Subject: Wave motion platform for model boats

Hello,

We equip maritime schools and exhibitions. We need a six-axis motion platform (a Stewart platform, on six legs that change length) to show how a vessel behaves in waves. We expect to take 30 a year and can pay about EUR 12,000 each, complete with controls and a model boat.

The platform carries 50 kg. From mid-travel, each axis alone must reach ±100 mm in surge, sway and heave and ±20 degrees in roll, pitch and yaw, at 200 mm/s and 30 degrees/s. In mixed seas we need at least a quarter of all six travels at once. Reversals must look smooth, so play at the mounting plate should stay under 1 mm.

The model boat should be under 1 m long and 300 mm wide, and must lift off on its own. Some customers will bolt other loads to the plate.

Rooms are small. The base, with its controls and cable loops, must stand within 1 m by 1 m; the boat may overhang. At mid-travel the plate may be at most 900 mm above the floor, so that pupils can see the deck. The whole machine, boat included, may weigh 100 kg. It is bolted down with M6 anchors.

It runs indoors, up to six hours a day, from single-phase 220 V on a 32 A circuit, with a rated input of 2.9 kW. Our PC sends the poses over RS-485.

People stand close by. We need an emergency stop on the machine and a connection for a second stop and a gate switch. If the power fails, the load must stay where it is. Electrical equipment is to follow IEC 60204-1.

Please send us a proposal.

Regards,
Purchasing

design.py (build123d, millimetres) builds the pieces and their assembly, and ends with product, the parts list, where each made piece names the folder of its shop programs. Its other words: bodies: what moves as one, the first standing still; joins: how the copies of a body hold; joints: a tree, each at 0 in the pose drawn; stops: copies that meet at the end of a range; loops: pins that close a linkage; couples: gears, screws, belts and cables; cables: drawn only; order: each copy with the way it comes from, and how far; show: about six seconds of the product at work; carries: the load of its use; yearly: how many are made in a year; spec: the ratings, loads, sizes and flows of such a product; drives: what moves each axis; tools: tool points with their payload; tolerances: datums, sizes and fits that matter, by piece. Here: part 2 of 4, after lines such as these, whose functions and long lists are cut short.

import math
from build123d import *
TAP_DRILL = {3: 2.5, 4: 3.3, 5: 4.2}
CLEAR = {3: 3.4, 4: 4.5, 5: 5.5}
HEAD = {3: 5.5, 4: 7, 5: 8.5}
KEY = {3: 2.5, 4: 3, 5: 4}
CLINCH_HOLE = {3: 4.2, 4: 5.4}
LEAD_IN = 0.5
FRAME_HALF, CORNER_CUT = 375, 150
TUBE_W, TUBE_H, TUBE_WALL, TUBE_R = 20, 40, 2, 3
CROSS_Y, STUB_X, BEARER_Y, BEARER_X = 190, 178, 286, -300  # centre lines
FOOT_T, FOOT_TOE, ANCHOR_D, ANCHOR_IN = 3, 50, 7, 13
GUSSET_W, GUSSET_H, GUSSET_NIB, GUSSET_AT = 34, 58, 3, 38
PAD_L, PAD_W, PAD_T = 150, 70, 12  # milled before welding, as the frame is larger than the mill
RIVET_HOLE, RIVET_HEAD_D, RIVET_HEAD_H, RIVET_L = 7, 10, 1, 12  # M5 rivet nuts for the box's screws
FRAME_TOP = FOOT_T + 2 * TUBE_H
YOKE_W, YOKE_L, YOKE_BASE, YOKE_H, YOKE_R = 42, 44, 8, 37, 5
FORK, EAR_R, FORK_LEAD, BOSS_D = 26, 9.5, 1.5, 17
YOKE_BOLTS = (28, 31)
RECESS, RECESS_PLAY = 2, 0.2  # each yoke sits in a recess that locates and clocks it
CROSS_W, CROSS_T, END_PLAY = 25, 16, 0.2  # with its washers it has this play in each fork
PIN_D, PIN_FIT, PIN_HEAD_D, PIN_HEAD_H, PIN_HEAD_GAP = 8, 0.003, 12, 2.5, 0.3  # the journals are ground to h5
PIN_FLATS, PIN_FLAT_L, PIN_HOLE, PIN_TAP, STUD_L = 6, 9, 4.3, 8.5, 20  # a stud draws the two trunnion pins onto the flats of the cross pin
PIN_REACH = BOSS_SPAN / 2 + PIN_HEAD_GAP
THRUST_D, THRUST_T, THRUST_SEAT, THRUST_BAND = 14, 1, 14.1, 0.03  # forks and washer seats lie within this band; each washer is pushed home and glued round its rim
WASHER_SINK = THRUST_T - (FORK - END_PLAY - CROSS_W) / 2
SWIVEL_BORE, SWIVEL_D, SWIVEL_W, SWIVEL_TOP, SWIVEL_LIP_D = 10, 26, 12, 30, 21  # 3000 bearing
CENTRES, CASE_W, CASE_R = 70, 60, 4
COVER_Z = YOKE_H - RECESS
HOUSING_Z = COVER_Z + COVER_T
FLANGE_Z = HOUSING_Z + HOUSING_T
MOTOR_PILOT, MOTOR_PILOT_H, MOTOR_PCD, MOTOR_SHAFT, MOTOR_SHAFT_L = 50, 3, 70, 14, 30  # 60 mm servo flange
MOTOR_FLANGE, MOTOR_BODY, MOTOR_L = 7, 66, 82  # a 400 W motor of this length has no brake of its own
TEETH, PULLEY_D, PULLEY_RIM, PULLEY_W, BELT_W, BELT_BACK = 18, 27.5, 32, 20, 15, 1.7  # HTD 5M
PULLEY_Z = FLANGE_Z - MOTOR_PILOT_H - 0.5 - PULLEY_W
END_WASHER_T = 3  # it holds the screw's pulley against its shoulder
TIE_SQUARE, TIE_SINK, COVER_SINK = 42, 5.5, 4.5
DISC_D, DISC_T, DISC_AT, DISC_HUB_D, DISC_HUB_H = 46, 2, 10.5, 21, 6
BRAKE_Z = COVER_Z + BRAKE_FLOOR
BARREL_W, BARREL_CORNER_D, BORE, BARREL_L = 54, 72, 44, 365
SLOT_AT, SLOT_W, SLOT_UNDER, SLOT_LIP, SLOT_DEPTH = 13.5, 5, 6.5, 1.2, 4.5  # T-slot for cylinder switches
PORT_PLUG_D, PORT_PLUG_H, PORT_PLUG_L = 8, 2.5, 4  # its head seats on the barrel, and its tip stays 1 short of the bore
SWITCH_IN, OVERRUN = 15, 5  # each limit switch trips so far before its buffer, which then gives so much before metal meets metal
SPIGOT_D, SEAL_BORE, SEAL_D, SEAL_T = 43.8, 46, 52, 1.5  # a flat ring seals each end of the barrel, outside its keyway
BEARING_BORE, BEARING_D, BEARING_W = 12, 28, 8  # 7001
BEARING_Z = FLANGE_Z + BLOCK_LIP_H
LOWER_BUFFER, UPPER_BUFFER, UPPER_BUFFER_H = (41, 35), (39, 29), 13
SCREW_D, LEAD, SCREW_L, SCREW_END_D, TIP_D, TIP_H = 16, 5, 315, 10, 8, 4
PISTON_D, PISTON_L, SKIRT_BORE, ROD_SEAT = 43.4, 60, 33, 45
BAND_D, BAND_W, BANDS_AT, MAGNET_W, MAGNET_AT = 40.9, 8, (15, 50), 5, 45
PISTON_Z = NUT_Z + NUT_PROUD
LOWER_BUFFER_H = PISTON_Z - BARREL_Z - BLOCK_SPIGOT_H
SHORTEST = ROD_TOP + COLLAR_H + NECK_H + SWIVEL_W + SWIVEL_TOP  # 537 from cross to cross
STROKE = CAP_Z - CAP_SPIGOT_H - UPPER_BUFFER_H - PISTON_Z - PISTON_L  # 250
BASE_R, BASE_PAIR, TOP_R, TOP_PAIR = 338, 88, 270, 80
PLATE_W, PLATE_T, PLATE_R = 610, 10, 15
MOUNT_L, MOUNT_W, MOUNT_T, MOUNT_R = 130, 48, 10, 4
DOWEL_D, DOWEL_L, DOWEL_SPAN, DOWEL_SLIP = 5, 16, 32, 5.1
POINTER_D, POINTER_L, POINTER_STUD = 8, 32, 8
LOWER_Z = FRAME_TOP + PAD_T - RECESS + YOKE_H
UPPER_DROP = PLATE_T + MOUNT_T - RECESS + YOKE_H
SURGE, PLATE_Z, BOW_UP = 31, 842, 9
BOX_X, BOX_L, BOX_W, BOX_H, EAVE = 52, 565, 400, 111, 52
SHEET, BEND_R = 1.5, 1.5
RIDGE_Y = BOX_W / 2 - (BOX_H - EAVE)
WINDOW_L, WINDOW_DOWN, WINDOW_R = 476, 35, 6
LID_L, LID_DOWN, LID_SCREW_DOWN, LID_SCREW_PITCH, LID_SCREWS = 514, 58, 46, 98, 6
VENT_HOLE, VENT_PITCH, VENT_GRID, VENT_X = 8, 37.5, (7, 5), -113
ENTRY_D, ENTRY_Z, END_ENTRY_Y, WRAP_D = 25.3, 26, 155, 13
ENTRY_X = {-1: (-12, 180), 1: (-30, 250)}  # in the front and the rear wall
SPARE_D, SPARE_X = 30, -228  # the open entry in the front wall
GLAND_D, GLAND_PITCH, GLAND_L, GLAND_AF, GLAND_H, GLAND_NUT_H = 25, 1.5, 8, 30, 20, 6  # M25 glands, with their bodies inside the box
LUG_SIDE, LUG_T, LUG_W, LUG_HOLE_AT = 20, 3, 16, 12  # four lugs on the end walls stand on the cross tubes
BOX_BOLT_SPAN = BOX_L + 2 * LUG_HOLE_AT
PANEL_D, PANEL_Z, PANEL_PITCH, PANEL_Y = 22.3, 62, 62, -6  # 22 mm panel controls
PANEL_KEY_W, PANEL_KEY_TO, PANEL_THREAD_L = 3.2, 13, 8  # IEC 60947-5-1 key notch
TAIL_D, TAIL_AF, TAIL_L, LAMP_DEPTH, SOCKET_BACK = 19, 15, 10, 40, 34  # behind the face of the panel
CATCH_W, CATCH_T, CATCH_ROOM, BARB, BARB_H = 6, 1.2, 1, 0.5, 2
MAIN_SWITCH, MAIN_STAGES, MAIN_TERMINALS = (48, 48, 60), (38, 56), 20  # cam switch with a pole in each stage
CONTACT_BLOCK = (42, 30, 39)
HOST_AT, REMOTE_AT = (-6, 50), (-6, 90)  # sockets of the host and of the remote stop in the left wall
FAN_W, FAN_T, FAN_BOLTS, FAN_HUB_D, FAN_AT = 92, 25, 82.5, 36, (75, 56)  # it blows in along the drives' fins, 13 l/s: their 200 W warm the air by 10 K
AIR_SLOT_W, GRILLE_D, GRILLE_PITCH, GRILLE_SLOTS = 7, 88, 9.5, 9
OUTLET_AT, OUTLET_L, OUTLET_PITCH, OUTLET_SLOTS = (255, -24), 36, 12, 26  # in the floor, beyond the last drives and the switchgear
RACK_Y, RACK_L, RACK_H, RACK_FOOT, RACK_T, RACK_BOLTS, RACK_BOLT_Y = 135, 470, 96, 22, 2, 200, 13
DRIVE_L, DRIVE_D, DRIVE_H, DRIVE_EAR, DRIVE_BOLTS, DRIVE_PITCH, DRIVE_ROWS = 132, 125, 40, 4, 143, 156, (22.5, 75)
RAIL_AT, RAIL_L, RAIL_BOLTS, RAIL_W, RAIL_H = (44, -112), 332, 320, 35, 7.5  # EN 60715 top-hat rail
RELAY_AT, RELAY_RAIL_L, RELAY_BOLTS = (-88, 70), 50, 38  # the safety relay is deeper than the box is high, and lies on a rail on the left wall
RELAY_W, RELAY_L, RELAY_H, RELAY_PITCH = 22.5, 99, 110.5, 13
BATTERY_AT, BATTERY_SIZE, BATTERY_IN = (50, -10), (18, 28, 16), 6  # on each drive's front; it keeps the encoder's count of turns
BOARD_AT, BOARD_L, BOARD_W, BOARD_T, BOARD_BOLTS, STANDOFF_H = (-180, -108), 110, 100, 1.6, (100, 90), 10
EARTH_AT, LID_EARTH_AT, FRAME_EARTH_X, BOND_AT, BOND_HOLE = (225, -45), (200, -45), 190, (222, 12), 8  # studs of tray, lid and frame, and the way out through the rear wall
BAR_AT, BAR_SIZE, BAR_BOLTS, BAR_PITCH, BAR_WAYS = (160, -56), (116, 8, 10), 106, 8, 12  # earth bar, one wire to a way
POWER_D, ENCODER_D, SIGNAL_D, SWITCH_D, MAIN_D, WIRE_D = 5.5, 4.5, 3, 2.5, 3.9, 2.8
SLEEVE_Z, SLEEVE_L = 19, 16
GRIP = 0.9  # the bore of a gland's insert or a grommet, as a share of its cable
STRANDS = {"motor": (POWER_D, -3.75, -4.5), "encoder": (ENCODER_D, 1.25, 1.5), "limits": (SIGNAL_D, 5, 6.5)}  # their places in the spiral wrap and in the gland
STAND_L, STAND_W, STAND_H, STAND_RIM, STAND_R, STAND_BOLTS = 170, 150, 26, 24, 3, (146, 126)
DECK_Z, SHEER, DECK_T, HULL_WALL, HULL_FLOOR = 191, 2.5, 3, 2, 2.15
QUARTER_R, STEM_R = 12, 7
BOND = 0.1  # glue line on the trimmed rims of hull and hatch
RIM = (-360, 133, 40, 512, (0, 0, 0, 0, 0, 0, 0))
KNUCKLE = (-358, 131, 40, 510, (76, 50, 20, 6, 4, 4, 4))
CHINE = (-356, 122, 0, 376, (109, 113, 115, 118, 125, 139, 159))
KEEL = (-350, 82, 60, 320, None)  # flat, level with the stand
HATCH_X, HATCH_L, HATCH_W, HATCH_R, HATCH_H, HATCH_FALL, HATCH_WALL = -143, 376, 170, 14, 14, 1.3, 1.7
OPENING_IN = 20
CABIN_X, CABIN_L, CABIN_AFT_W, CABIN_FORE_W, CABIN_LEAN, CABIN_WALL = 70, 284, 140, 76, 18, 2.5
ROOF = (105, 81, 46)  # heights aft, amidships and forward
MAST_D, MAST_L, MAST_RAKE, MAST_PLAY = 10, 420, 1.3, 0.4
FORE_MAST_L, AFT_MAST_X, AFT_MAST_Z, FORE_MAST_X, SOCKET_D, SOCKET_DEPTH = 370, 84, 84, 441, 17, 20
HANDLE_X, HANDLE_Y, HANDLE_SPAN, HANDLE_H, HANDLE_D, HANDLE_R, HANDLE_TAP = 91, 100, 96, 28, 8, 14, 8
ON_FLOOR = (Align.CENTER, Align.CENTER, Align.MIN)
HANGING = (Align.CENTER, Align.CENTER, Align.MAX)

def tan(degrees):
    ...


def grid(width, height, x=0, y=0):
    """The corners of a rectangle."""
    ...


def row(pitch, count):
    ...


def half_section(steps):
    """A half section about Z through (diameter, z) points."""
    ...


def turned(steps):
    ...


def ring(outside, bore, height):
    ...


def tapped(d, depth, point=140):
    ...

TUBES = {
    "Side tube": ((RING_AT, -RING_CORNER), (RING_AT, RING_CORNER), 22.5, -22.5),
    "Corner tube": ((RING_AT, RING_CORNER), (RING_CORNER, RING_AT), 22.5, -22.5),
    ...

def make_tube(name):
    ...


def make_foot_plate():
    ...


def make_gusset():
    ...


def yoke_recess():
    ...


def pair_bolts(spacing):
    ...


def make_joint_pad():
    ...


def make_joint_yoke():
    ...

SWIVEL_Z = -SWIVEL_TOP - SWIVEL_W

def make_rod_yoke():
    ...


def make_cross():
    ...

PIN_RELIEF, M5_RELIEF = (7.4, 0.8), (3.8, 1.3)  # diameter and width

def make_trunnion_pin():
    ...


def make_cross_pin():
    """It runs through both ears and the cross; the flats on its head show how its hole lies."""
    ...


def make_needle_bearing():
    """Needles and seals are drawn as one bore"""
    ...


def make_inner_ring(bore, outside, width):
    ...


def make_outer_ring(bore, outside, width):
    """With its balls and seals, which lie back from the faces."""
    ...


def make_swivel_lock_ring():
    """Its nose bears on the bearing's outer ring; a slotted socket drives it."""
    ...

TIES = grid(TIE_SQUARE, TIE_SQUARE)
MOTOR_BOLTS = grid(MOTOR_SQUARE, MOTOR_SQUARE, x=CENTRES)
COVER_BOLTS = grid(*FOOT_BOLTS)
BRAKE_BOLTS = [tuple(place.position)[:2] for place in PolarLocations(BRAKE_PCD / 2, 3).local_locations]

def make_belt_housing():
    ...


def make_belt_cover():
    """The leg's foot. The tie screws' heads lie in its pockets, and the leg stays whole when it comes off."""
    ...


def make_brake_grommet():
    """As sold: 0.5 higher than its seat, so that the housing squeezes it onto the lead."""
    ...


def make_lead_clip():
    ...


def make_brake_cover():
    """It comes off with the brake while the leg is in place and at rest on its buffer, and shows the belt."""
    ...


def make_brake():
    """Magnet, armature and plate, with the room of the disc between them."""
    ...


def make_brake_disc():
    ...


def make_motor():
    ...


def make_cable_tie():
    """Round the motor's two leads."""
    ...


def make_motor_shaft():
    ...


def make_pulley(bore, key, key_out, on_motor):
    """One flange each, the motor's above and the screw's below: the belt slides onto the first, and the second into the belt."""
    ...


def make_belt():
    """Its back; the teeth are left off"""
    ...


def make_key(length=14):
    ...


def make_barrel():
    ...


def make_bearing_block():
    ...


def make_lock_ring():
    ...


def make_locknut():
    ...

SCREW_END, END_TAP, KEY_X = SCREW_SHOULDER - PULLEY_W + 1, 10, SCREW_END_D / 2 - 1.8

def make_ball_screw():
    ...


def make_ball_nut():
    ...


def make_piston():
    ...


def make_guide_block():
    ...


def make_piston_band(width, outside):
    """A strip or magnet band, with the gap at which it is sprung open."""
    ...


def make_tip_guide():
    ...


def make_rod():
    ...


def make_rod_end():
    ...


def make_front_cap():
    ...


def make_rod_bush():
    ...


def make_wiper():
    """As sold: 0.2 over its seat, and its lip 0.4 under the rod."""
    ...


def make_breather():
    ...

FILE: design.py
def make_port_plug():
    with BuildPart() as plug:
        revolve(half_section([(0, -PORT_PLUG_L), (5 - 2 * LEAD_IN, -PORT_PLUG_L), (5, LEAD_IN - PORT_PLUG_L), (5, 0), (PORT_PLUG_D, 0), (PORT_PLUG_D, PORT_PLUG_H), (0, PORT_PLUG_H)]), Axis.Z)
        with BuildSketch(Plane.XY.offset(PORT_PLUG_H)):
            RegularPolygon(KEY[3] / 2, 6, major_radius=False)
        extrude(amount=-PORT_PLUG_H, mode=Mode.SUBTRACT)
    return plug.part


def make_limit_switch():
    with BuildPart() as switch:
        Box(SLOT_W, SLOT_DEPTH + 1, 22, align=(Align.CENTER, Align.MAX, Align.CENTER))
    return switch.part


def make_lead_plug(rows):
    """A mated pair of keyed plugs with its latch: rows of three poles, on the 4.14 grid."""
    width, depth = 14, 4.14 * rows + 1.5
    with BuildPart() as plug:
        Box(depth, width, 20, align=ON_FLOOR)
        Box(depth - 2, width - 2, 14, align=HANGING)
        with Locations((depth / 2, 0, 0)):
            Box(4, 4, 14)
    return plug.part


# ---------------------------------------------------------------- platform

PAIR_ANGLES = (0, 120, 240)
MOUNT_DOWELS = [(x, 0) for x in row(DOWEL_SPAN, 2)]


def under_plate(holes):
    """Holes of one mount, for all three, in the plate's coordinates."""
    return [tuple(Vector(TOP_R + x, y).rotate(Axis.Z, angle))[:2] for angle in PAIR_ANGLES for x, y in holes]


def make_top_plate():
    with BuildPart() as plate:
        with BuildSketch():
            RectangleRounded(PLATE_W, PLATE_W, PLATE_R)
            with Locations(*under_plate(pair_bolts(TOP_PAIR))):
                Circle(5 / 2, mode=Mode.SUBTRACT)
            with Locations(*under_plate(MOUNT_DOWELS)):
                Circle(DOWEL_SLIP / 2, mode=Mode.SUBTRACT)
            with Locations(*grid(*STAND_BOLTS)):
                Circle(CLEAR[5] / 2, mode=Mode.SUBTRACT)
        extrude(amount=-PLATE_T)
        with Locations(Pos(PLATE_W / 2, 0, -PLATE_T / 2) * Rot(0, 90, 0)):
            add(tapped(5, POINTER_STUD + 1.5, point=118), mode=Mode.SUBTRACT)
    return plate.part


def make_upper_mount():
    with BuildPart() as mount:
        with BuildSketch():
            RectangleRounded(MOUNT_W, MOUNT_L, MOUNT_R)
        extrude(amount=-MOUNT_T)
        with BuildSketch():
            with Locations(*[(0, y) for y in row(TOP_PAIR, 2)]):
                add(yoke_recess())
        extrude(amount=-RECESS, mode=Mode.SUBTRACT)
        with Locations(*pair_bolts(TOP_PAIR)):
            Hole(CLEAR[5] / 2)
        with Locations(*MOUNT_DOWELS):
            Hole((DOWEL_D - 0.02) / 2)
    return mount.part


def make_bow_pointer():
    return turned([(0, -POINTER_STUD), (5 - 2 * LEAD_IN, -POINTER_STUD), (5, LEAD_IN - POINTER_STUD), (5, -M5_RELIEF[1]), (M5_RELIEF[0], -M5_RELIEF[1]), (M5_RELIEF[0], 0),
                   (POINTER_D, 0), (POINTER_D, POINTER_L - 1.5), (POINTER_D - 3, POINTER_L), (0, POINTER_L)])


# ---------------------------------------------------------------- control box

LID_SCREW_X = row(LID_SCREW_PITCH, LID_SCREWS)
VENTS = [(VENT_X + x, y) for x in row(VENT_PITCH, VENT_GRID[0]) for y in row(VENT_PITCH, VENT_GRID[1])]
CONTROLS_Y = [PANEL_Y + y for y in row(PANEL_PITCH, 5)]  # main switch, start, stop, lamp, mains socket
# Air slots as (length, middle): the fan's in the left wall, and the outlet in the floor
GRILLE = [(round(math.sqrt(GRILLE_D ** 2 - 4 * z ** 2)), (FAN_AT[0], FAN_AT[1] + z)) for z in row(GRILLE_PITCH, GRILLE_SLOTS)]
OUTLET = [(OUTLET_L, (OUTLET_AT[0], OUTLET_AT[1] + y)) for y in row(OUTLET_PITCH, OUTLET_SLOTS)]
FAN_HOLES = grid(FAN_BOLTS, FAN_BOLTS, *FAN_AT)
BOX_BOLTS = grid(BOX_BOLT_SPAN, 2 * CROSS_Y)
BAR_NUTS = [(BAR_AT[0] + x, BAR_AT[1]) for x in row(BAR_BOLTS, 2)]
RELAY_STUDS = [(RELAY_AT[0], RELAY_AT[1] + z) for z in row(RELAY_BOLTS, 2)]
RACK_NUTS = [(x, RACK_Y + RACK_BOLT_Y) for x in row(RACK_BOLTS, 3)]
RAIL_NUTS = [(RAIL_AT[0] + x, RAIL_AT[1]) for x in row(RAIL_BOLTS, 2)]
BOARD_HOLES = grid(*BOARD_BOLTS)
STANDOFFS = [(BOARD_AT[0] + x, BOARD_AT[1] + y) for x, y in BOARD_HOLES]
# Holes of the tray as (diameter, places): floor in x, y; end walls in y, z
FLOOR_HOLES = [(CLINCH_HOLE[4], RACK_NUTS + RAIL_NUTS + BAR_NUTS), (CLINCH_HOLE[3], STANDOFFS), (4, [EARTH_AT])]
RIGHT_PANEL, LEFT_PANEL = [(y, PANEL_Z) for y in CONTROLS_Y], [HOST_AT, REMOTE_AT]
LEFT_HOLES = [(ENTRY_D, [(y, ENTRY_Z) for y in row(2 * END_ENTRY_Y, 2)]), (CLEAR[4], FAN_HOLES), (4, RELAY_STUDS)]
DRIVES_AT = [(x, z) for x in row(DRIVE_PITCH, 3) for z in DRIVE_ROWS]
DRIVE_NUTS = [(x + end, z) for x, z in DRIVES_AT for end in row(DRIVE_BOLTS, 2)]


def gable_corners(inset):
    """The box's cross-section as (y, z), so far inside its skin."""
    slide = inset * tan(22.5)
    right = [(BOX_W / 2 - inset, 0), (BOX_W / 2 - inset, EAVE - slide), (RIDGE_Y - slide, BOX_H - inset)]
    return right + [(-y, z) for y, z in right[::-1]]


def gable(inset):
    with BuildSketch(Plane.YZ) as section:
        Polygon(*gable_corners(inset), align=None)
        fillet(vertices().filter_by(lambda corner: corner.Y > 0), BEND_R + SHEET - inset)
    return section.sketch


def slope(side, x, down):
    """A place on the outside of the front (-1) or rear (1) slope, so far down from the ridge; z points out."""
    return Pos(x, side * RIDGE_Y, BOX_H) * Rot(-45 * side, 0, 0) * Pos(0, side * down, 0)


LID_PLACES = [slope(side, x, LID_SCREW_DOWN) for side in (-1, 1) for x in LID_SCREW_X]
SIDE_ENTRIES = [Pos(x, side * BOX_W / 2, ENTRY_Z) * Rot(-90 * side, 0, 0) for side, entries in ENTRY_X.items() for x in entries]
SPARE_ENTRY = Pos(SPARE_X, -BOX_W / 2, ENTRY_Z) * Rot(90, 0, 0)
BOND_ENTRY = Pos(BOND_AT[0], BOX_W / 2, BOND_AT[1]) * Rot(-90, 0, 0)


def panel_hole():
    """With the notch at its top that keeps the device from turning."""
    with BuildSketch() as hole:
        Circle(PANEL_D / 2)
        Rectangle(PANEL_KEY_W, PANEL_KEY_TO, align=(Align.CENTER, Align.MIN))
    return hole.sketch


def make_box_tray():
    with BuildPart() as tray:
        for inset, mode in ((0, Mode.ADD), (SHEET, Mode.SUBTRACT)):
            with BuildSketch(Plane.XZ):
                with Locations((0, inset)):
                    RectangleRounded(BOX_L - 2 * inset, 2 * BOX_H, BEND_R + SHEET - inset, align=(Align.CENTER, Align.MIN))
            extrude(amount=BOX_W, both=True, mode=mode)
        extrude(gable(SHEET), amount=BOX_L, both=True, mode=Mode.INTERSECT)
        for plane, holes, slots, panel in ((Plane.XY, FLOOR_HOLES, OUTLET, []), (Plane.YZ.offset(BOX_L / 2 - SHEET), [], [], RIGHT_PANEL),
                                           (Plane.YZ.offset(-BOX_L / 2), LEFT_HOLES, GRILLE, LEFT_PANEL)):
            with BuildSketch(plane):
                for d, places in holes:
                    with Locations(*places):
                        Circle(d / 2)
                for length, middle in slots:
                    with Locations(middle):
                        SlotOverall(length, AIR_SLOT_W)
                for middle in panel:
                    with Locations(middle):
                        add(panel_hole())
            extrude(amount=SHEET, mode=Mode.SUBTRACT)
    return tray.part


def make_box_lug():
    with BuildPart() as lug:
        with BuildSketch(Plane.YZ):
            Rectangle(LUG_SIDE, LUG_T, align=Align.MIN)
            Rectangle(LUG_T, LUG_SIDE, align=Align.MIN)
        extrude(amount=LUG_W / 2, both=True)
        with Locations((0, LUG_HOLE_AT)):
            Hole(CLEAR[5] / 2)
    return lug.part


def make_hood(side):
    """The front (-1) or the rear (1) half of the box's top; they are welded together in the middle."""
    with BuildPart() as hood:
        extrude(gable(0), amount=BOX_L / 2, both=True)
        extrude(gable(SHEET), amount=BOX_L / 2, both=True, mode=Mode.SUBTRACT)
        with Locations((0, 0, BOX_H)):
            Box(WINDOW_L, 2 * RIDGE_Y, 4 * SHEET, mode=Mode.SUBTRACT)
        with BuildSketch(*[Plane(slope(side, 0, 0)) for side in (-1, 1)]):
            RectangleRounded(WINDOW_L, 2 * WINDOW_DOWN, WINDOW_R)
        extrude(amount=2 * SHEET, both=True, mode=Mode.SUBTRACT)
        with Locations(*LID_PLACES):
            Hole(CLINCH_HOLE[3] / 2, 2 * SHEET)
        with Locations(*SIDE_ENTRIES):
            Hole(ENTRY_D / 2, 2 * SHEET)
        with Locations(SPARE_ENTRY):
            Hole(SPARE_D / 2, 2 * SHEET)
        with Locations(BOND_ENTRY):
            Hole(BOND_HOLE / 2, 2 * SHEET)
        split(bisect_by=Plane((0, 0, 0), z_dir=(0, side, 0)))
    return hood.part


def make_box_lid():
    with BuildPart() as lid:
        extrude(gable(-SHEET), amount=LID_L / 2, both=True)
        extrude(gable(0), amount=LID_L / 2, both=True, mode=Mode.SUBTRACT)
        for side in (-1, 1):
            split(bisect_by=Plane(slope(side, 0, LID_DOWN) * Rot(90 * side, 0, 0)))
        with Locations(*LID_PLACES):
            Cylinder(CLEAR[3] / 2, 4 * SHEET, mode=Mode.SUBTRACT)
        with Locations(*[(x, y, BOX_H) for x, y in VENTS]):
            Cylinder(VENT_HOLE / 2, 4 * SHEET, mode=Mode.SUBTRACT)
    return lid.part


def make_drive_rack():
    with BuildPart() as rack:
        for inset, mode in ((0, Mode.ADD), (RACK_T, Mode.SUBTRACT)):
            with BuildSketch(Plane.YZ):
                with Locations((inset, inset)):
                    Rectangle(RACK_FOOT, RACK_H, align=Align.MIN)
                fillet(vertices().sort_by_distance((0, 0, 0))[0], 2 * RACK_T - inset)
            extrude(amount=RACK_L / 2, both=True, mode=mode)
        with Locations(*[(x, RACK_BOLT_Y) for x, _ in RACK_NUTS]):
            Hole(CLEAR[4] / 2)
        with Locations(*[Pos(x, 0, z) * Rot(90, 0, 0) for x, z in DRIVE_NUTS]):
            Hole(CLINCH_HOLE[4] / 2)
    return rack.part


DRIVE_SOCKETS = {"mains": (-52, -10), "motor": (-26, -10), "encoder": (0, -10), "limits": (24, -10),
                 "safety in": (-52, 10), "safety out": (-28, 10), "bus in": (28, 10), "bus out": (52, 10)}  # on the front
SOCKET_OUT = 8


def make_servo_drive():
    """It lies on its side, with its back at y = 0."""
    with BuildPart() as drive:
        Box(DRIVE_L, DRIVE_D, DRIVE_H, align=(Align.CENTER, Align.MAX, Align.CENTER))
        Box(DRIVE_BOLTS + 9, DRIVE_EAR, DRIVE_H, align=(Align.CENTER, Align.MAX, Align.CENTER))
        with Locations(*[Pos(x, 0, 0) * Rot(90, 0, 0) for x in row(DRIVE_BOLTS, 2)]):
            Hole(CLEAR[4] / 2)
        with Locations(*[(0, -12 - 8 * k, DRIVE_H / 2) for k in range(8)]):
            Box(DRIVE_L, 5, 16, mode=Mode.SUBTRACT)
        with Locations(*[(x, -DRIVE_D, z) for x, z in DRIVE_SOCKETS.values()]):
            Box(16, 2 * SOCKET_OUT, 14)
        with Locations((BATTERY_AT[0], BATTERY_IN - DRIVE_D, BATTERY_AT[1])):
            add(make_encoder_battery(), mode=Mode.SUBTRACT)
    return drive.part


def make_encoder_battery():
    with BuildPart() as battery:
        Box(*BATTERY_SIZE, align=(Align.CENTER, Align.MAX, Align.CENTER))
    return battery.part


def make_din_rail(length, bolts):
    half = [(13.5, 0), (13.5, RAIL_H - 1), (RAIL_W / 2, RAIL_H - 1), (RAIL_W / 2, RAIL_H), (12.5, RAIL_H), (12.5, 1)]
    with BuildPart() as rail:
        with BuildSketch(Plane.YZ):
            Polygon(*half, *[(-y, z) for y, z in half[::-1]], align=None)
        extrude(amount=length / 2, both=True)
        with Locations(*[(x, 0) for x in row(bolts, 2)]):
            Hole(CLEAR[4] / 2)
    return rail.part


# Switchgear on the rail: place along it, width, height
MODULES = {"Breaker": (133, 36, 70), "Mains filter": (87.5, 53, 50), "Contactor": (37.5, 45, 64), "Terminal block": (-15, 57.4, 72), "Power supply": (-97.5, 105, 55)}
MODULE_L, MODULE_SHELF, TERMINAL_Y, TERMINAL_DEPTH = 88, 42, 33, 3
FUSE_WAYS, FUSE_POLES = row(8.2, 7), {-1: -5, 1: 5}  # the terminal block's ways, and how far live and neutral lie off the middle of a shelf


def rail_clip():
    """The room for the rail's lips in the foot of a device."""
    with BuildSketch() as clip:
        Rectangle(RAIL_W, 1, align=(Align.CENTER, Align.MAX))
        Rectangle(RAIL_W - 1.4, 4, align=(Align.CENTER, Align.MAX))
    return clip.sketch


def make_module(name):
    """A modular device, with its terminals on the two shelves and its spring clip under the rail's lips."""
    _, width, height = MODULES[name]
    ways = [(x, off, 4.5) for x in FUSE_WAYS for off in FUSE_POLES.values()] if name == "Terminal block" else [(x, 0, 6) for x in row(width / 3, 3)]
    with BuildPart() as module:
        with BuildSketch(Plane.YZ):
            with Locations((0, -4)):
                Rectangle(MODULE_L, MODULE_SHELF + 4, align=(Align.CENTER, Align.MIN))
            Rectangle(45, height, align=(Align.CENTER, Align.MIN))
            add(rail_clip(), mode=Mode.SUBTRACT)
        extrude(amount=width / 2, both=True)
        for x, off, d in ways:
            with Locations(*[(x, shelf * (TERMINAL_Y + off), MODULE_SHELF) for shelf in (-1, 1)]):
                Cylinder(d / 2, TERMINAL_DEPTH, align=HANGING, mode=Mode.SUBTRACT)
    return module.part


def make_safety_relay():
    """Its push-in terminals are on its face."""
    with BuildPart() as relay:
        with BuildSketch(Plane.YZ):
            with Locations((0, -4)):
                Rectangle(RELAY_L, RELAY_H + 4, align=(Align.CENTER, Align.MIN))
            add(rail_clip(), mode=Mode.SUBTRACT)
        extrude(amount=RELAY_W / 2, both=True)
        with Locations(*[(0, y, RELAY_H) for y in row(RELAY_PITCH, 7)]):
            Box(18, 7, TERMINAL_DEPTH, align=HANGING, mode=Mode.SUBTRACT)
    return relay.part


def make_earth_bar():
    """Each way has its own clamping screw."""
    with BuildPart() as bar:
        Box(*BAR_SIZE, align=ON_FLOOR)
        with Locations(*[(x, 0, BAR_SIZE[2]) for x in row(BAR_PITCH, BAR_WAYS)]):
            Cylinder(3, 3, align=ON_FLOOR)
        with Locations(*[Pos(x, 0, BAR_SIZE[2] / 2) * Rot(90, 0, 0) for x in row(BAR_PITCH, BAR_WAYS)]):
            Hole(4.5 / 2)
        with Locations(*[(x, 0) for x in row(BAR_BOLTS, 2)]):
            Hole(CLEAR[4] / 2)
    return bar.part


def make_controller_board():
    with BuildPart() as board:
        with BuildSketch():
            Rectangle(BOARD_L, BOARD_W)
            with Locations(*BOARD_HOLES):
                Circle(3.2 / 2, mode=Mode.SUBTRACT)
        extrude(amount=BOARD_T)
    return board.part


def make_fan():
    with BuildPart() as fan:
        with BuildSketch():
            RectangleRounded(FAN_W, FAN_W, 4)
            Circle(FAN_W / 2 - 1.5, mode=Mode.SUBTRACT)
            with Locations(*grid(FAN_BOLTS, FAN_BOLTS)):
                Circle(CLEAR[4] / 2, mode=Mode.SUBTRACT)
        extrude(amount=FAN_T)
        Cylinder(FAN_HUB_D / 2, FAN_T, align=ON_FLOOR)
        with Locations((0, 0, FAN_T)):
            Box(FAN_W, 3, 2, align=HANGING)
            Box(3, FAN_W, 2, align=HANGING)
        with Locations((0, 0, FAN_T / 2 - 1)):
            with PolarLocations(29, 7):
                Box(26, 20, 1.2, rotation=(40, 0, 0))
    return fan.part


def make_control(front, depth=0):
    """A 22 mm panel device: its front as (diameter, z) steps, and behind the face of the panel its key lug, its thread and a tail that reaches so deep."""
    with BuildPart() as control:
        revolve(half_section([(0, -PANEL_THREAD_L), (22, -PANEL_THREAD_L), (22, 0), *front, (0, front[-1][1])]), Axis.Z)
        Box(PANEL_KEY_TO - 0.3, PANEL_KEY_W - 0.3, SHEET - 0.3, align=(Align.MAX, Align.CENTER, Align.MAX))
        if depth:
            Cylinder(TAIL_D / 2, depth, align=HANGING)
        else:
            add(operator_tail())
    return control.part


def operator_tail():
    """Two flats key the switch that sits on it, and a notch in each takes a catch."""
    with BuildPart() as tail:
        with Locations((0, 0, -PANEL_THREAD_L)):
            Cylinder(TAIL_D / 2, TAIL_L, align=HANGING)
            Box(TAIL_D, TAIL_AF, TAIL_L, align=HANGING, mode=Mode.INTERSECT)
            with Locations(*[(0, y) for y in row(TAIL_AF, 2)]):
                Box(CATCH_W, 2 * BARB, BARB_H, align=HANGING, mode=Mode.SUBTRACT)
        chamfer(tail.edges().group_by(Axis.Z)[0], 2 * BARB)
    return tail.part


def make_main_knob():
    with BuildPart() as knob:
        add(make_control([(30, 0), (30, 10), (26, 12)]))
        with Locations((0, 0, 12)):
            Box(7, 26, 12, align=ON_FLOOR)
    return knob.part


def make_switch_body(size):
    """Its two catches snap onto the tail of its operator, behind the panel nut."""
    with BuildPart() as body:
        with Locations((0, 0, -PANEL_THREAD_L)):
            Box(*size, align=HANGING)
        add(operator_tail(), mode=Mode.SUBTRACT)
        with BuildSketch(Plane.XY.offset(-PANEL_THREAD_L)):
            with PolarLocations(TAIL_AF / 2, 2, start_angle=90):
                Rectangle(CATCH_T + CATCH_ROOM, CATCH_W + 2 * CATCH_ROOM, align=(Align.MIN, Align.CENTER))
                Rectangle(CATCH_T, CATCH_W, align=(Align.MIN, Align.CENTER), mode=Mode.SUBTRACT)
        extrude(amount=-TAIL_L, mode=Mode.SUBTRACT)
    return body.part


def make_main_switch():
    """Each stage has its two terminals on top."""
    with BuildPart() as switch:
        add(make_switch_body(MAIN_SWITCH))
        with Locations(*[Pos(-MAIN_SWITCH[0] / 2, y, -depth) * Rot(0, 90, 0) for y in row(MAIN_TERMINALS, 2) for depth in MAIN_STAGES]):
            Cylinder(3, TERMINAL_DEPTH, align=ON_FLOOR, mode=Mode.SUBTRACT)
    return switch.part


def make_stop_mushroom():
    return turned([(0, 0), (34, 0), (36, 2), (36, 6), (30, 9), (0, 10)])


def make_panel_nut(d, flats, height):
    with BuildPart() as nut:
        with BuildSketch():
            RegularPolygon(flats / 2, 6, major_radius=False)
            Circle(d / 2, mode=Mode.SUBTRACT)
        extrude(amount=height)
    return nut.part


def make_cord_grip():
    """A gland, whose cap nut squeezes a rubber insert onto each of the three cables; its thread points to +z."""
    with BuildPart() as gland:
        revolve(half_section([(0, -GLAND_H), (GLAND_D, -GLAND_H), (GLAND_D, GLAND_L), (GLAND_D - 6, GLAND_L), (GLAND_D - 6, -GLAND_H / 2), (0, -GLAND_H / 2)]), Axis.Z)
        for top, height in ((0, 4), (-7, 11)):
            with BuildSketch(Plane.XY.offset(top)):
                RegularPolygon(GLAND_AF / 2, 6, major_radius=False)
                Circle(GLAND_D / 2, mode=Mode.SUBTRACT)
            extrude(amount=-height)
        for d, _, up in STRANDS.values():
            with Locations((up, 0)):
                Hole(GRIP * d / 2)
    return gland.part


def make_grommet(hole, bore, inside):
    """It snaps into a hole in the box's sheet, and stands so far inside."""
    return turned([(bore, 1.5), (hole + 3, 1.5), (hole + 3, 0), (hole, 0), (hole, -SHEET), (hole + 1.4, -SHEET), (hole - 1, -SHEET - inside), (bore, -SHEET - inside)])


# ---------------------------------------------------------------- boat

def bow_arc(line, inset=0):
    """The bow of one hull line in plan: the centre and radius of its arc, and the angle at which that meets the stem's round."""
    _, half, shoulder, stem, _ = line
    run = stem - STEM_R - shoulder
    radius = (run ** 2 + half ** 2 - STEM_R ** 2) / (2 * (half - STEM_R))
    return (shoulder, half - radius), radius - inset, math.atan2(run, radius - half)


def hull_line(line, inset=0, lift=0):
    """One closed line of the hull, in the deck's coordinates."""
    transom, half, shoulder, stem, depths = line
    (cx, cy), radius, end = bow_arc(line, inset)
    round_in = QUARTER_R - (QUARTER_R - inset) / math.sqrt(2)
    plan = [(transom + inset, half - QUARTER_R), (transom + round_in, half - round_in), (transom + QUARTER_R, half - inset), ((transom + shoulder) / 2, half - inset),
            *[(cx + radius * math.sin(end * k / 4), cy + radius * math.cos(end * k / 4)) for k in range(5)], (stem - inset, 0)]
    keel = (DECK_Z - STAND_H) / math.cos(math.radians(SHEER))
    down = [depths[0], depths[0], *depths, depths[-1]] if depths else [keel + x * tan(SHEER) for x, _ in plan]
    port, starboard = ([Vector(x, side * y, lift - z) for (x, y), z in zip(plan, down)] for side in (1, -1))
    rise = lambda a, b: (port[b].Z - port[a].Z) / (port[b].X - port[a].X)
    aft, middle, fore = (1, 0, rise(2, 3)), (1, 0, rise(3, 5)), (1, -math.tan(end), rise(7, 8))
    with BuildLine() as outline:
        Line(starboard[0], port[0])
        for points, side in ((port, 1), (starboard, -1)):
            ThreePointArc(*points[:3])
            Spline(*points[2:5], tangents=(aft, middle))
            Spline(*points[4:9], tangents=(middle, (fore[0], side * fore[1], fore[2])))
        ThreePointArc(port[8], port[9], starboard[8])
    return outline.wire()


def hull_body(wall=0):
    """The hull as a solid, or the room inside a wall of that thickness."""
    keel = hull_line((KEEL[0] + 0.3 * wall, *KEEL[1:]), 0.6 * wall, wall * HULL_FLOOR / HULL_WALL)
    lines = [hull_line(RIM, wall, wall), hull_line(KNUCKLE, wall, 0.4 * wall), hull_line(CHINE, wall, 0.5 * wall), keel]
    return Solid.make_loft(lines, ruled=True)


PLATFORM = Pos(SURGE, 0, PLATE_Z) * Rot(0, -BOW_UP, 0)
DECK = Pos(0, 0, DECK_Z) * Rot(0, -SHEER, 0)  # on the plate

HULL_BOLTS = [DECK.inverse() * Pos(x, y, STAND_H) for x, y in grid(*STAND_BOLTS)]


def make_hull():
    with BuildPart() as hull:
        add(hull_body())
        add(hull_body(HULL_WALL), mode=Mode.SUBTRACT)
        with Locations(*HULL_BOLTS):
            Cylinder(CLEAR[5] / 2, 4 * HULL_WALL, mode=Mode.SUBTRACT)
    return hull.part


HANDLE_BOLTS = grid(HANDLE_SPAN, 2 * HANDLE_Y, x=HANDLE_X)
DECK_HOLES = [(CLEAR[4], HANDLE_BOLTS), (MAST_D + 1, [(FORE_MAST_X, 0)])]
OPENING = (HATCH_L - 2 * OPENING_IN, HATCH_W - 2 * OPENING_IN, HATCH_R)


def deck_outline():
    transom, half, shoulder, stem, _ = RIM
    (cx, cy), radius, end = bow_arc(RIM)
    bow = (cx + radius * math.sin(end), cy + radius * math.cos(end))
    with BuildSketch() as outline:
        with BuildLine():
            FilletPolyline((shoulder, -half), (transom, -half), (transom, half), (shoulder, half), radius=QUARTER_R)
            RadiusArc((shoulder, half), bow, radius)
            ThreePointArc(bow, (stem, 0), (bow[0], -bow[1]))
            RadiusArc((bow[0], -bow[1]), (shoulder, -half), radius)
        make_face()
        with Locations((HATCH_X, 0)):
            RectangleRounded(*OPENING, mode=Mode.SUBTRACT)
    return outline.sketch


def make_deck():
    with BuildPart() as deck:
        with BuildSketch():
            add(deck_outline())
            for d, places in DECK_HOLES:
                with Locations(*places):
                    Circle(d / 2, mode=Mode.SUBTRACT)
        extrude(amount=DECK_T, dir=(0, 0, 1))
    return deck.part


def hatch_body(wall=0):
    with BuildPart() as body:
        with BuildSketch():
            RectangleRounded(HATCH_L - 2 * wall, HATCH_W - 2 * wall, HATCH_R - wall)
        extrude(amount=2 * HATCH_H, taper=5)
        split(bisect_by=Plane(Pos(0, 0, HATCH_H - wall) * Rot(0, HATCH_FALL, 0)), keep=Keep.BOTTOM)
        fillet(body.faces().sort_by(Axis.Z)[-1].edges(), 5 - wall)
    return body.part


def make_hatch():
    with BuildPart() as hatch:
        add(hatch_body())
        add(hatch_body(HATCH_WALL), mode=Mode.SUBTRACT)
    return hatch.part


def cabin_body(wall=0):
    with BuildPart() as body:
        for z, lean, rake in ((0, 0, 0), (ROOF[0] + 1, CABIN_LEAN, 8)):
            aft, middle, fore = CABIN_AFT_W / 2 - lean - wall, CABIN_AFT_W / 2 - lean - wall - 6, CABIN_FORE_W / 2 - lean - wall
            with BuildSketch(Plane.XY.offset(z)):
                with BuildLine():
                    Line((wall, -aft), (wall, aft))
                    ThreePointArc((wall, aft), (CABIN_L / 2, middle), (CABIN_L - rake - wall, fore))
                    Line((CABIN_L - rake - wall, fore), (CABIN_L - rake - wall, -fore))
                    ThreePointArc((CABIN_L - rake - wall, -fore), (CABIN_L / 2, -middle), (wall, -aft))
                make_face()
        loft(ruled=True)
        with BuildSketch(Plane.XZ):
            with BuildLine():
                ThreePointArc((0, ROOF[0] - wall), (CABIN_L / 2, ROOF[1] - wall), (CABIN_L, ROOF[2] - wall))
                Polyline((CABIN_L, ROOF[2] - wall), (CABIN_L, 0), (0, 0), (0, ROOF[0] - wall))
            make_face()
        extrude(amount=CABIN_AFT_W, both=True, mode=Mode.INTERSECT)
    return body.part


AFT_STEP = Pos(AFT_MAST_X - CABIN_X, 0, AFT_MAST_Z) * Rot(0, MAST_RAKE, 0)  # on the cabin
FORE_STEP = Pos(0, 0, -SOCKET_DEPTH) * Rot(0, MAST_RAKE, 0)  # under the deck


def make_cabin():
    with BuildPart() as cabin:
        with Locations(AFT_STEP * Pos(0, 0, -CABIN_WALL)):
            Cylinder(SOCKET_D / 2, SOCKET_DEPTH + 0.5, align=ON_FLOOR)
        add(cabin_body() - cabin_body(CABIN_WALL))
        with Locations(AFT_STEP):
            Cylinder((MAST_D + MAST_PLAY) / 2, 2 * SOCKET_DEPTH, align=ON_FLOOR, mode=Mode.SUBTRACT)
    return cabin.part


def make_mast_step():
    with BuildPart() as step:
        Cylinder(SOCKET_D, CABIN_WALL, align=HANGING)
        Cylinder(SOCKET_D / 2, SOCKET_DEPTH + CABIN_WALL, align=HANGING)
        with Locations(FORE_STEP):
            Cylinder((MAST_D + MAST_PLAY) / 2, 2 * SOCKET_DEPTH, align=ON_FLOOR, mode=Mode.SUBTRACT)
    return step.part


def make_mast(length):
    with BuildPart() as mast:
        Cylinder(MAST_D / 2, length, align=ON_FLOOR)
    return mast.part


def make_handle():
    with BuildPart() as handle:
        with BuildLine(Plane.XZ):
            FilletPolyline((-HANDLE_SPAN / 2, 0), (-HANDLE_SPAN / 2, HANDLE_H), (HANDLE_SPAN / 2, HANDLE_H), (HANDLE_SPAN / 2, 0), radius=HANDLE_R)
        with BuildSketch():
            with Locations((-HANDLE_SPAN / 2, 0)):
                Circle(HANDLE_D / 2)
        sweep()
        with Locations(*[Pos(x, 0) * Rot(180, 0, 0) for x in row(HANDLE_SPAN, 2)]):
            add(tapped(4, HANDLE_TAP, point=118), mode=Mode.SUBTRACT)
    return handle.part


STAND_WINDOW = (STAND_L - 2 * STAND_RIM, STAND_W - 2 * STAND_RIM, 12)
STAND_TAP = 11


def make_boat_stand():
    with BuildPart() as stand:
        with BuildSketch():
            RectangleRounded(STAND_L, STAND_W, STAND_R)
            RectangleRounded(*STAND_WINDOW, mode=Mode.SUBTRACT)
            with Locations(*grid(*STAND_BOLTS)):
                Circle(TAP_DRILL[5] / 2, mode=Mode.SUBTRACT)
        extrude(amount=STAND_H)
        with Locations(*[(x, y, z) for x, y in grid(*STAND_BOLTS) for z in (STAND_TAP, STAND_H)]):
            Cylinder(5 / 2, STAND_TAP, align=HANGING, mode=Mode.SUBTRACT)
    return stand.part


# ---------------------------------------------------------------- standard parts

def make_screw(d, length, button=False):
    """ISO 4762 socket cap screw, or ISO 7380 button head."""
    height, key = (0.55 * d, KEY[d] - 0.5) if button else (d, KEY[d])
    head = [(1.9 * d, 0), (1.9 * d, 0.15 * height), (1.7 * d, 0.45 * height), (d, height)] if button else [(HEAD[d], 0), (HEAD[d], 0.9 * d), (0.9 * HEAD[d], d)]
    with BuildPart() as screw:
        revolve(half_section([(0, -length), (0.77 * d, -length), (d, 0.12 * d - length), (d, 0), *head, (0, height)]), Axis.Z)
        with BuildSketch(Plane.XY.offset(height)):
            RegularPolygon(key / 2, 6, major_radius=False)
        extrude(amount=-0.55 * height, mode=Mode.SUBTRACT)
    return screw.part


def make_set_screw(d, length):
    with BuildPart() as screw:
        revolve(half_section([(0, -length), (0.77 * d, -length), (d, 0.12 * d - length), (d, 0), (0, 0)]), Axis.Z)
        with BuildSketch():
            RegularPolygon(d / 4, 6, major_radius=False)
        extrude(amount=-length / 2, mode=Mode.SUBTRACT)
    return screw.part


def make_threaded_rod(d, length):
    return turned([(0, -length), (0.77 * d, -length), (d, 0.12 * d - length), (d, -0.12 * d), (0.77 * d, 0), (0, 0)])


def make_nut():
    """ISO 4032 M4."""
    with BuildPart() as nut:
        with BuildSketch():
            RegularPolygon(7 / 2, 6, major_radius=False)
            Circle(4 / 2, mode=Mode.SUBTRACT)
        extrude(amount=3.2)
    return nut.part


def make_clinch_nut(d):
    body, height = {3: (6.3, 1.5), 4: (7.9, 2)}[d]
    return turned([(d, -0.9), (CLINCH_HOLE[d], -0.9), (CLINCH_HOLE[d], 0), (body, 0), (body, height), (d, height)])


def make_rivet_nut():
    """As sold; setting it bulges the shank under the tube's wall."""
    return turned([(5, RIVET_HEAD_H), (RIVET_HEAD_D, RIVET_HEAD_H), (RIVET_HEAD_D, 0), (RIVET_HOLE, 0), (RIVET_HOLE, -RIVET_L), (5, -RIVET_L)])


def make_stud():
    return turned([(0, 0), (4, 0), (4, 12), (0, 12)])


def make_weld_stud():
    """ISO 13918 PT M4 x 8."""
    return turned([(0, 0), (5.5, 0), (5.5, 0.8), (4, 0.8), (4, 8), (0, 8)])


def make_dowel():
    return turned([(0, 0), (DOWEL_D - 1, 0), (DOWEL_D, 0.5), (DOWEL_D, DOWEL_L - 0.5), (DOWEL_D - 1, DOWEL_L), (0, DOWEL_L)])


# ---------------------------------------------------------------- where the pieces stand

OVER = Rot(180, 0, 0)
QUARTERS = [Rot(0, 0, 0), Rot(0, 180, 0), Rot(0, 0, 180), Rot(180, 0, 0)]  # the four corners: a flat piece turned over is its own mirror image
HALVES = [QUARTERS[0], QUARTERS[3]]
AROUND = [Rot(0, 0, 90 * k) for k in range(4)]
UPPER_TUBES, LOWER_TUBES = Pos(0, 0, FRAME_TOP - TUBE_H / 2), Pos(0, 0, FOOT_T + TUBE_H / 2)
PADS = [Rot(0, 0, angle + 60) * Pos(BASE_R, 0, FRAME_TOP + PAD_T) for angle in PAIR_ANGLES]
MOUNTS = [PLATFORM * Rot(0, 0, angle) * Pos(TOP_R, 0, -PLATE_T - MOUNT_T) * OVER for angle in PAIR_ANGLES]
GUSSETS = [turn * Rot(0, 0, 45) * Pos((2 * FRAME_HALF - CORNER_CUT) / math.sqrt(2), y, FOOT_T) * Rot(90, 0, 0) for turn in AROUND for y in row(2 * GUSSET_AT, 2)]
BOX = Pos(BOX_X, 0, FRAME_TOP)
RACK = BOX * Pos(0, RACK_Y, SHEET)
RAIL = BOX * Pos(*RAIL_AT, SHEET)
BOARD = BOX * Pos(*BOARD_AT, STANDOFF_H)
UNDER_DECK = PLATFORM * DECK * Pos(0, 0, BOND)
ON_DECK = UNDER_DECK * Pos(0, 0, DECK_T)
CABIN = ON_DECK * Pos(CABIN_X, 0)
MAST_STEP = UNDER_DECK * Pos(FORE_MAST_X, 0)


def tube_places(name, layer, turns):
    start, end = (Vector(point) for point in TUBES[name][:2])
    return [layer * turn * Plane(start, end - start, (0, 0, 1)).location for turn in turns]


def on_end_wall(side, y, z):
    """A place on the outside of the box's left (-1) or right (1) wall; z points out."""
    return BOX * Pos(side * BOX_L / 2, y, z) * Rot(0, 90 * side, 0)


CONTROLS = [on_end_wall(side, *at) * Rot(0, 0, turn) for side, turn, panel in ((1, 0, RIGHT_PANEL), (-1, 180, LEFT_PANEL)) for at in panel]
ENTRIES = [BOX * entry for entry in SIDE_ENTRIES] + [on_end_wall(-1, y, ENTRY_Z) for y in row(2 * END_ENTRY_Y, 2)]
GLANDS = [Plane(entry.position, (0, 0, 1), Plane(entry).z_dir).location * Pos(0, 0, -SHEET) for entry in ENTRIES]
DRIVES = [RACK * Pos(x, 0, z) for x, z in DRIVES_AT]
WELD_STUDS = [BOX * Pos(*LID_EARTH_AT, BOX_H) * OVER, BOX * Pos(FRAME_EARTH_X, CROSS_Y + TUBE_W / 2, -TUBE_H / 2) * Rot(-90, 0, 0)]
EARTH_SEATS = [BOX * Pos(*EARTH_AT, SHEET), *[stud * Pos(0, 0, 0.8) for stud in WELD_STUDS]]  # tray, lid and frame
FAN, RELAY_RAIL = (on_end_wall(-1, *at) * Pos(0, 0, -SHEET) * OVER for at in (FAN_AT, RELAY_AT))
BOX_LUGS = [BOX * Pos(math.copysign(BOX_L / 2, x), y, RIVET_HEAD_H) * Rot(0, 0, math.copysign(90, -x)) for x, y in BOX_BOLTS]


def crosses(number, platform):
    """Where the lower and the upper cross of a leg lie when the plate stands at that place; x is the fixed pivot."""
    side = 1 if number % 2 == 0 else -1
    lower = Rot(0, 0, 60 + 120 * ((number - 1) // 2)) * Pos(BASE_R, side * BASE_PAIR / 2, LOWER_Z)
    upper = platform * Rot(0, 0, 120 * (number // 2)) * Pos(TOP_R, -side * TOP_PAIR / 2, -UPPER_DROP)
    return lower, upper


def leg_length(number, platform):
    lower, upper = crosses(number, platform)
    return (upper.position - lower.position).length


class Leg:
    """Legs count anticlockwise from the right rear."""

    def __init__(self, number):
        self.n = number
        lower, upper = crosses(number, PLATFORM)
        self.foot, self.head = lower.position, upper.position
        self.way, self.out = (self.head - self.foot).normalized(), leg_length(number, PLATFORM) - SHORTEST
        self.lower_pivot, self.upper_pivot = Plane(lower).x_dir, Plane(upper).x_dir
        self.lower_tilt, self.upper_tilt = (self.way.cross(pivot).normalized() for pivot in (self.lower_pivot, self.upper_pivot))
        self.motor_side = self.lower_tilt.cross(self.way)
        self.cylinder = Plane(self.foot, self.motor_side, self.way).location
        self.crosses = [Plane(at, pivot, pivot.cross(tilt)).location for at, pivot, tilt in
                        ((self.foot, self.lower_pivot, self.lower_tilt), (self.head, self.upper_pivot, self.upper_tilt))]
        # the yokes on the frame, under the cylinder, on the rod and under the plate
        self.yokes = [lower, self.cylinder * Rot(0, 0, 90) * OVER, Plane(self.head, self.upper_tilt, self.way).location, upper * OVER]
        self.ears = [yoke * Rot(0, 90 * side, 0) for yoke in self.yokes for side in (1, -1)]
        # the ears that show the heads of the two cross pins, away from the other leg of the pair
        self.head_ears = [max(ears, key=lambda k: Plane(self.ears[k]).z_dir.dot(Plane(cross).y_dir * away))
                          for ears, cross, away in (((2, 3), lower, (-1) ** number), ((4, 5), upper, -(-1) ** number))]
        self.cross_pins = [Plane(self.ears[k].position, pivot, Plane(self.ears[k]).z_dir).location for k, pivot in zip(self.head_ears, (self.lower_pivot, self.upper_pivot))]

    def at(self, z, x=0, y=0):
        return self.cylinder * Pos(x, y, z)

    def on_rod(self, z, x=0, y=0):
        return self.at(z + self.out, x, y)


LEGS = [Leg(n) for n in range(1, 7)]
SWITCHES = [(PISTON_Z + MAGNET_AT + MAGNET_W / 2 + travel, slot) for travel, slot in ((SWITCH_IN, SLOT_AT), (STROKE - SWITCH_IN, -SLOT_AT))]  # level and slot
FACE_DOWN, FACE_OUT, FACE_SIDE = OVER, Rot(0, 90, 0), Rot(-90, 0, 0)

# The plugs of each motor's power and encoder lead hang beside the frame, and the switches' black plug behind them: place and lean
PLUGS = {1: (((265, 372, 136), (0, -0.6, 1)), ((247, 390, 143), (0, -0.6, 1)), ((246, 370, 134), (0, -0.5, 1))),
         2: (((176, 420, 136), (-0.1, -0.5, 1)), ((158, 428, 138), (0, -0.4, 1)), ((157, 410, 134), (0, -0.3, 1))),
         3: (((-457, 54, 136), (0.4, 0, 1)), ((-457, 36, 141), (0.3, 0.1, 1)), ((-440, 45, 134), (0.3, 0.1, 1))),
         4: (((-452, -65, 143), (0.5, 0.3, 1)), ((-458, -84, 146), (0.5, 0.3, 1)), ((-436, -81, 142), (0.3, 0.1, 1))),
         5: (((193, -425, 97), (0.5, 0.1, 1)), ((177, -425, 113), (0.4, 0, 1)), ((186, -407, 106), (0.5, 0, 1))),
         6: (((318, -370, 100), (-0.3, 0, 1)), ((298, -379, 113), (-0.3, 0, 1)), ((306, -355, 112), (-0.2, 0, 1)))}


def plug_place(number, lead):
    at, lean = PLUGS[number][lead]
    return Plane(at, z_dir=lean).location


if __name__ == "__main__":
    tube = {name: make_tube(name) for name in TUBES}
    module = {name: make_module(name) for name in MODULES}
    foot_plate, gusset, joint_pad = make_foot_plate(), make_gusset(), make_joint_pad()
    joint_yoke, rod_yoke, cross, trunnion_pin = make_joint_yoke(), make_rod_yoke(), make_cross(), make_trunnion_pin()
    cross_pin, trunnion_stud, brake_cover, brake, brake_disc = make_cross_pin(), make_threaded_rod(4, STUD_L), make_brake_cover(), make_brake(), make_brake_disc()
    needle_bearing, thrust_washer, swivel_ring = make_needle_bearing(), ring(THRUST_D, PIN_D + 0.1, THRUST_T), make_swivel_lock_ring()
    swivel_inner, swivel_outer = make_inner_ring(SWIVEL_BORE, SWIVEL_D, SWIVEL_W), make_outer_ring(SWIVEL_BORE, SWIVEL_D, SWIVEL_W)
    bearing_inner, bearing_outer = make_inner_ring(BEARING_BORE, BEARING_D, BEARING_W), make_outer_ring(BEARING_BORE, BEARING_D, BEARING_W)
    belt_housing, belt_cover, motor, motor_shaft, belt, key = make_belt_housing(), make_belt_cover(), make_motor(), make_motor_shaft(), make_belt(), make_key()
    motor_pulley, screw_pulley = make_pulley(MOTOR_SHAFT, 5, 2, on_motor=True), make_pulley(SCREW_END_D, 3, 1.2, on_motor=False)
    barrel, bearing_block, lock_ring, locknut, front_cap = make_barrel(), make_bearing_block(), make_lock_ring(), make_locknut(), make_front_cap()
    ball_screw, ball_nut, piston, guide_block, tip_guide = make_ball_screw(), make_ball_nut(), make_piston(), make_guide_block(), make_tip_guide()
    guide_strip, magnet_band = make_piston_band(BAND_W, BORE - 0.1), make_piston_band(MAGNET_W, PISTON_D)
    rod, rod_end, rod_bush, wiper, breather, limit_switch = make_rod(), make_rod_end(), make_rod_bush(), make_wiper(), make_breather(), make_limit_switch()
    lower_buffer, upper_buffer, barrel_seal = ring(*LOWER_BUFFER, LOWER_BUFFER_H), ring(*UPPER_BUFFER, UPPER_BUFFER_H), ring(SEAL_D, SEAL_BORE, SEAL_T)
    power_plug, encoder_plug, switch_plug, cord_grip = make_lead_plug(2), make_lead_plug(3), make_lead_plug(1), make_cord_grip()
    port_plug, lead_clip, brake_grommet, gland_nut = make_port_plug(), make_lead_clip(), make_brake_grommet(), make_panel_nut(GLAND_D, GLAND_AF, GLAND_NUT_H)
    cable_tie, marker_sleeve, pulley_washer = make_cable_tie(), ring(POWER_D + 1, POWER_D, SLEEVE_L), ring(14, CLEAR[4], END_WASHER_T)
    upper_mount, dowel, handle, servo_drive, weld_stud, panel_nut = make_upper_mount(), make_dowel(), make_handle(), make_servo_drive(), make_weld_stud(), make_panel_nut(22, 25, 4)
    m5x16, m5x25, m5x65 = (make_screw(5, length) for length in (16, 25, 65))
    m4x6, m4x8, m4x16, m4x20, m4x35 = (make_screw(4, length) for length in (6, 8, 16, 20, 35))
    m3x6, washer_m4, wide_washer, lug = make_screw(3, 6, button=True), ring(9, 4.3, 0.8), ring(15, 5.3, 1.2), ring(8, 4.3, 0.8)
    m4x10_button, set_m4, set_m5, nut_m4 = make_screw(4, 10, button=True), make_set_screw(4, 4), make_set_screw(5, 5), make_nut()
    m4x12_button, m5x10_button, m3x8, standoff = make_screw(4, 12, button=True), make_screw(5, 10, button=True), make_screw(3, 8, button=True), ring(CLINCH_HOLE[3], 3, STANDOFF_H)
    clinch = {d: make_clinch_nut(d) for d in (3, 4)}
    box_lug, rivet_nut, encoder_battery, stud, lock_washer = make_box_lug(), make_rivet_nut(), make_encoder_battery(), make_stud(), ring(8, 4.3, 0.5)
    socket, contact_block = make_control([(26, 0), (26, 3), (19, 3), (19, 14)], SOCKET_BACK), make_switch_body(CONTACT_BLOCK)

    assembly = Compound(children=[
        *[Pos(0, 0, FOOT_T / 2) * turn * foot_plate for turn in QUARTERS],  # Foot plate
        *[place * tube["Side tube"] for place in tube_places("Side tube", UPPER_TUBES, AROUND)],  # Side tube
        *[place * tube["Corner tube"] for layer in (UPPER_TUBES, LOWER_TUBES) for place in tube_places("Corner tube", layer, AROUND)],  # Corner tube
        *[place * tube["Cross tube"] for place in tube_places("Cross tube", UPPER_TUBES, [Pos(0, 0), Pos(0, -2 * CROSS_Y)])],  # Cross tube
        *[place * tube["Stub tube"] for x in row(STUB_X, 3) for place in tube_places("Stub tube", UPPER_TUBES * Pos(x, 0), HALVES)],  # Stub tube
        *[place * tube["Long bearer tube"] for place in tube_places("Long bearer tube", UPPER_TUBES, HALVES[:1])],  # Long bearer tube
        *[place * tube["Short bearer tube"] for place in tube_places("Short bearer tube", UPPER_TUBES, HALVES)],  # Short bearer tube
        *[place * tube["Corner bearer tube"] for place in tube_places("Corner bearer tube", UPPER_TUBES, HALVES)],  # Corner bearer tube
        *[place * tube["Foot front tube"] for place in tube_places("Foot front tube", LOWER_TUBES, QUARTERS)],  # Foot front tube
        *[place * tube["Foot stub tube"] for place in tube_places("Foot stub tube", LOWER_TUBES, QUARTERS)],  # Foot stub tube
        *[place * tube["Foot cross tube"] for place in tube_places("Foot cross tube", LOWER_TUBES, QUARTERS)],  # Foot cross tube
        *[place * tube["Foot side tube"] for place in tube_places("Foot side tube", LOWER_TUBES, QUARTERS)],  # Foot side tube
        *[place * gusset for place in GUSSETS],  # Gusset
        *[place * joint_pad for place in PADS],  # Joint pad

        *[leg.yokes[k] * joint_yoke for leg in LEGS for k in (0, 1, 3)],  # Joint yoke
        *[leg.yokes[2] * rod_yoke for leg in LEGS],  # Rod yoke
        *[place * cross for leg in LEGS for place in leg.crosses],  # Cross
        *[ear * Pos(0, 0, FORK / 2) * needle_bearing for leg in LEGS for ear in leg.ears],  # Needle bearing
        *[ear * Pos(0, 0, CROSS_W / 2 - WASHER_SINK) * thrust_washer for leg in LEGS for ear in leg.ears],  # Thrust washer
        *[place * Pos(0, 0, PIN_REACH) * cross_pin for leg in LEGS for place in leg.cross_pins],  # Cross pin
        *[leg.ears[k] * Pos(0, 0, PIN_REACH) * trunnion_pin for leg in LEGS for k in (0, 1, 6, 7)],  # Trunnion pin
        *[leg.ears[k] * Pos(0, 0, STUD_L / 2) * trunnion_stud for leg in LEGS for k in (0, 6)],  # Trunnion stud
        *[leg.yokes[k] * Pos(x, y, YOKE_BASE - YOKE_H) * m5x16 for leg in LEGS for k in (0, 1) for x, y in grid(*YOKE_BOLTS)],  # Yoke screw
        *[leg.yokes[3] * Pos(x, y, YOKE_BASE - YOKE_H) * m5x25 for leg in LEGS for x, y in grid(*YOKE_BOLTS)],  # Mount screw
        *[leg.yokes[2] * Pos(0, 0, SWIVEL_Z) * swivel_outer for leg in LEGS],  # Swivel bearing outer ring
        *[leg.yokes[2] * Pos(0, 0, SWIVEL_Z) * swivel_inner for leg in LEGS],  # Swivel bearing inner ring
        *[leg.yokes[2] * Pos(0, 0, SWIVEL_Z) * FACE_DOWN * swivel_ring for leg in LEGS],  # Swivel lock ring
        *[leg.yokes[2] * Pos(0, 0, -SWIVEL_TOP) * wide_washer for leg in LEGS],  # Swivel washer
        *[leg.yokes[2] * Pos(0, 0, 1.2 - SWIVEL_TOP) * m5x10_button for leg in LEGS],  # Swivel screw

        *[leg.at(COVER_Z) * belt_cover for leg in LEGS],  # Belt cover
        *[leg.at(HOUSING_Z) * belt_housing for leg in LEGS],  # Belt housing
        *[leg.at(HOUSING_Z, *bolt) * FACE_DOWN * m5x65 for leg in LEGS for bolt in TIES],  # Tie screw
        *[leg.at(COVER_Z, *bolt) * FACE_DOWN * m4x20 for leg in LEGS for bolt in COVER_BOLTS],  # Cover screw
        *[leg.at(COVER_Z) * brake_cover for leg in LEGS],  # Brake cover
        *[leg.at(COVER_Z + COVER_SINK, *bolt) * FACE_DOWN * m4x16 for leg in LEGS for bolt in MOTOR_BOLTS],  # Brake cover screw
        *[leg.at(BRAKE_Z, CENTRES) * brake for leg in LEGS],  # Brake
        *[leg.at(BRAKE_Z + DISC_AT, CENTRES) * brake_disc for leg in LEGS],  # Brake disc
        *[leg.at(COVER_Z, CENTRES + x, y) * FACE_DOWN * m3x8 for leg in LEGS for x, y in BRAKE_BOLTS],  # Brake screw
        *[leg.at(FLANGE_Z, CENTRES) * motor for leg in LEGS],  # Servo motor
        *[leg.at(FLANGE_Z, CENTRES) * motor_shaft for leg in LEGS],  # Motor shaft
        *[leg.at(FLANGE_Z + MOTOR_FLANGE, *bolt) * washer_m4 for leg in LEGS for bolt in MOTOR_BOLTS],  # Motor washer
        *[leg.at(FLANGE_Z + MOTOR_FLANGE + 0.8, *bolt) * m4x16 for leg in LEGS for bolt in MOTOR_BOLTS],  # Motor screw
        *[leg.at(PULLEY_Z, CENTRES) * motor_pulley for leg in LEGS],  # Motor pulley
        *[leg.at(PULLEY_Z) * screw_pulley for leg in LEGS],  # Screw pulley
        *[leg.at(PULLEY_Z + PULLEY_W / 2, CENTRES, MOTOR_SHAFT / 2 + 4) * FACE_SIDE * set_m4 for leg in LEGS],  # Pulley set screw
        *[leg.at(PULLEY_Z - END_WASHER_T) * pulley_washer for leg in LEGS],  # Pulley washer
        *[leg.at(PULLEY_Z - END_WASHER_T) * FACE_DOWN * m4x12_button for leg in LEGS],  # Pulley screw
        *[leg.at(PULLEY_Z + PULLEY_W / 2, KEY_X) * key for leg in LEGS],  # Key
        *[leg.at(PULLEY_Z + PULLEY_W / 2) * belt for leg in LEGS],  # Belt

        *[leg.at(FLANGE_Z) * bearing_block for leg in LEGS],  # Bearing block
        *[leg.at(z) * bearing_outer for leg in LEGS for z in (BEARING_Z, BEARING_Z + BEARING_W)],  # Screw bearing outer ring
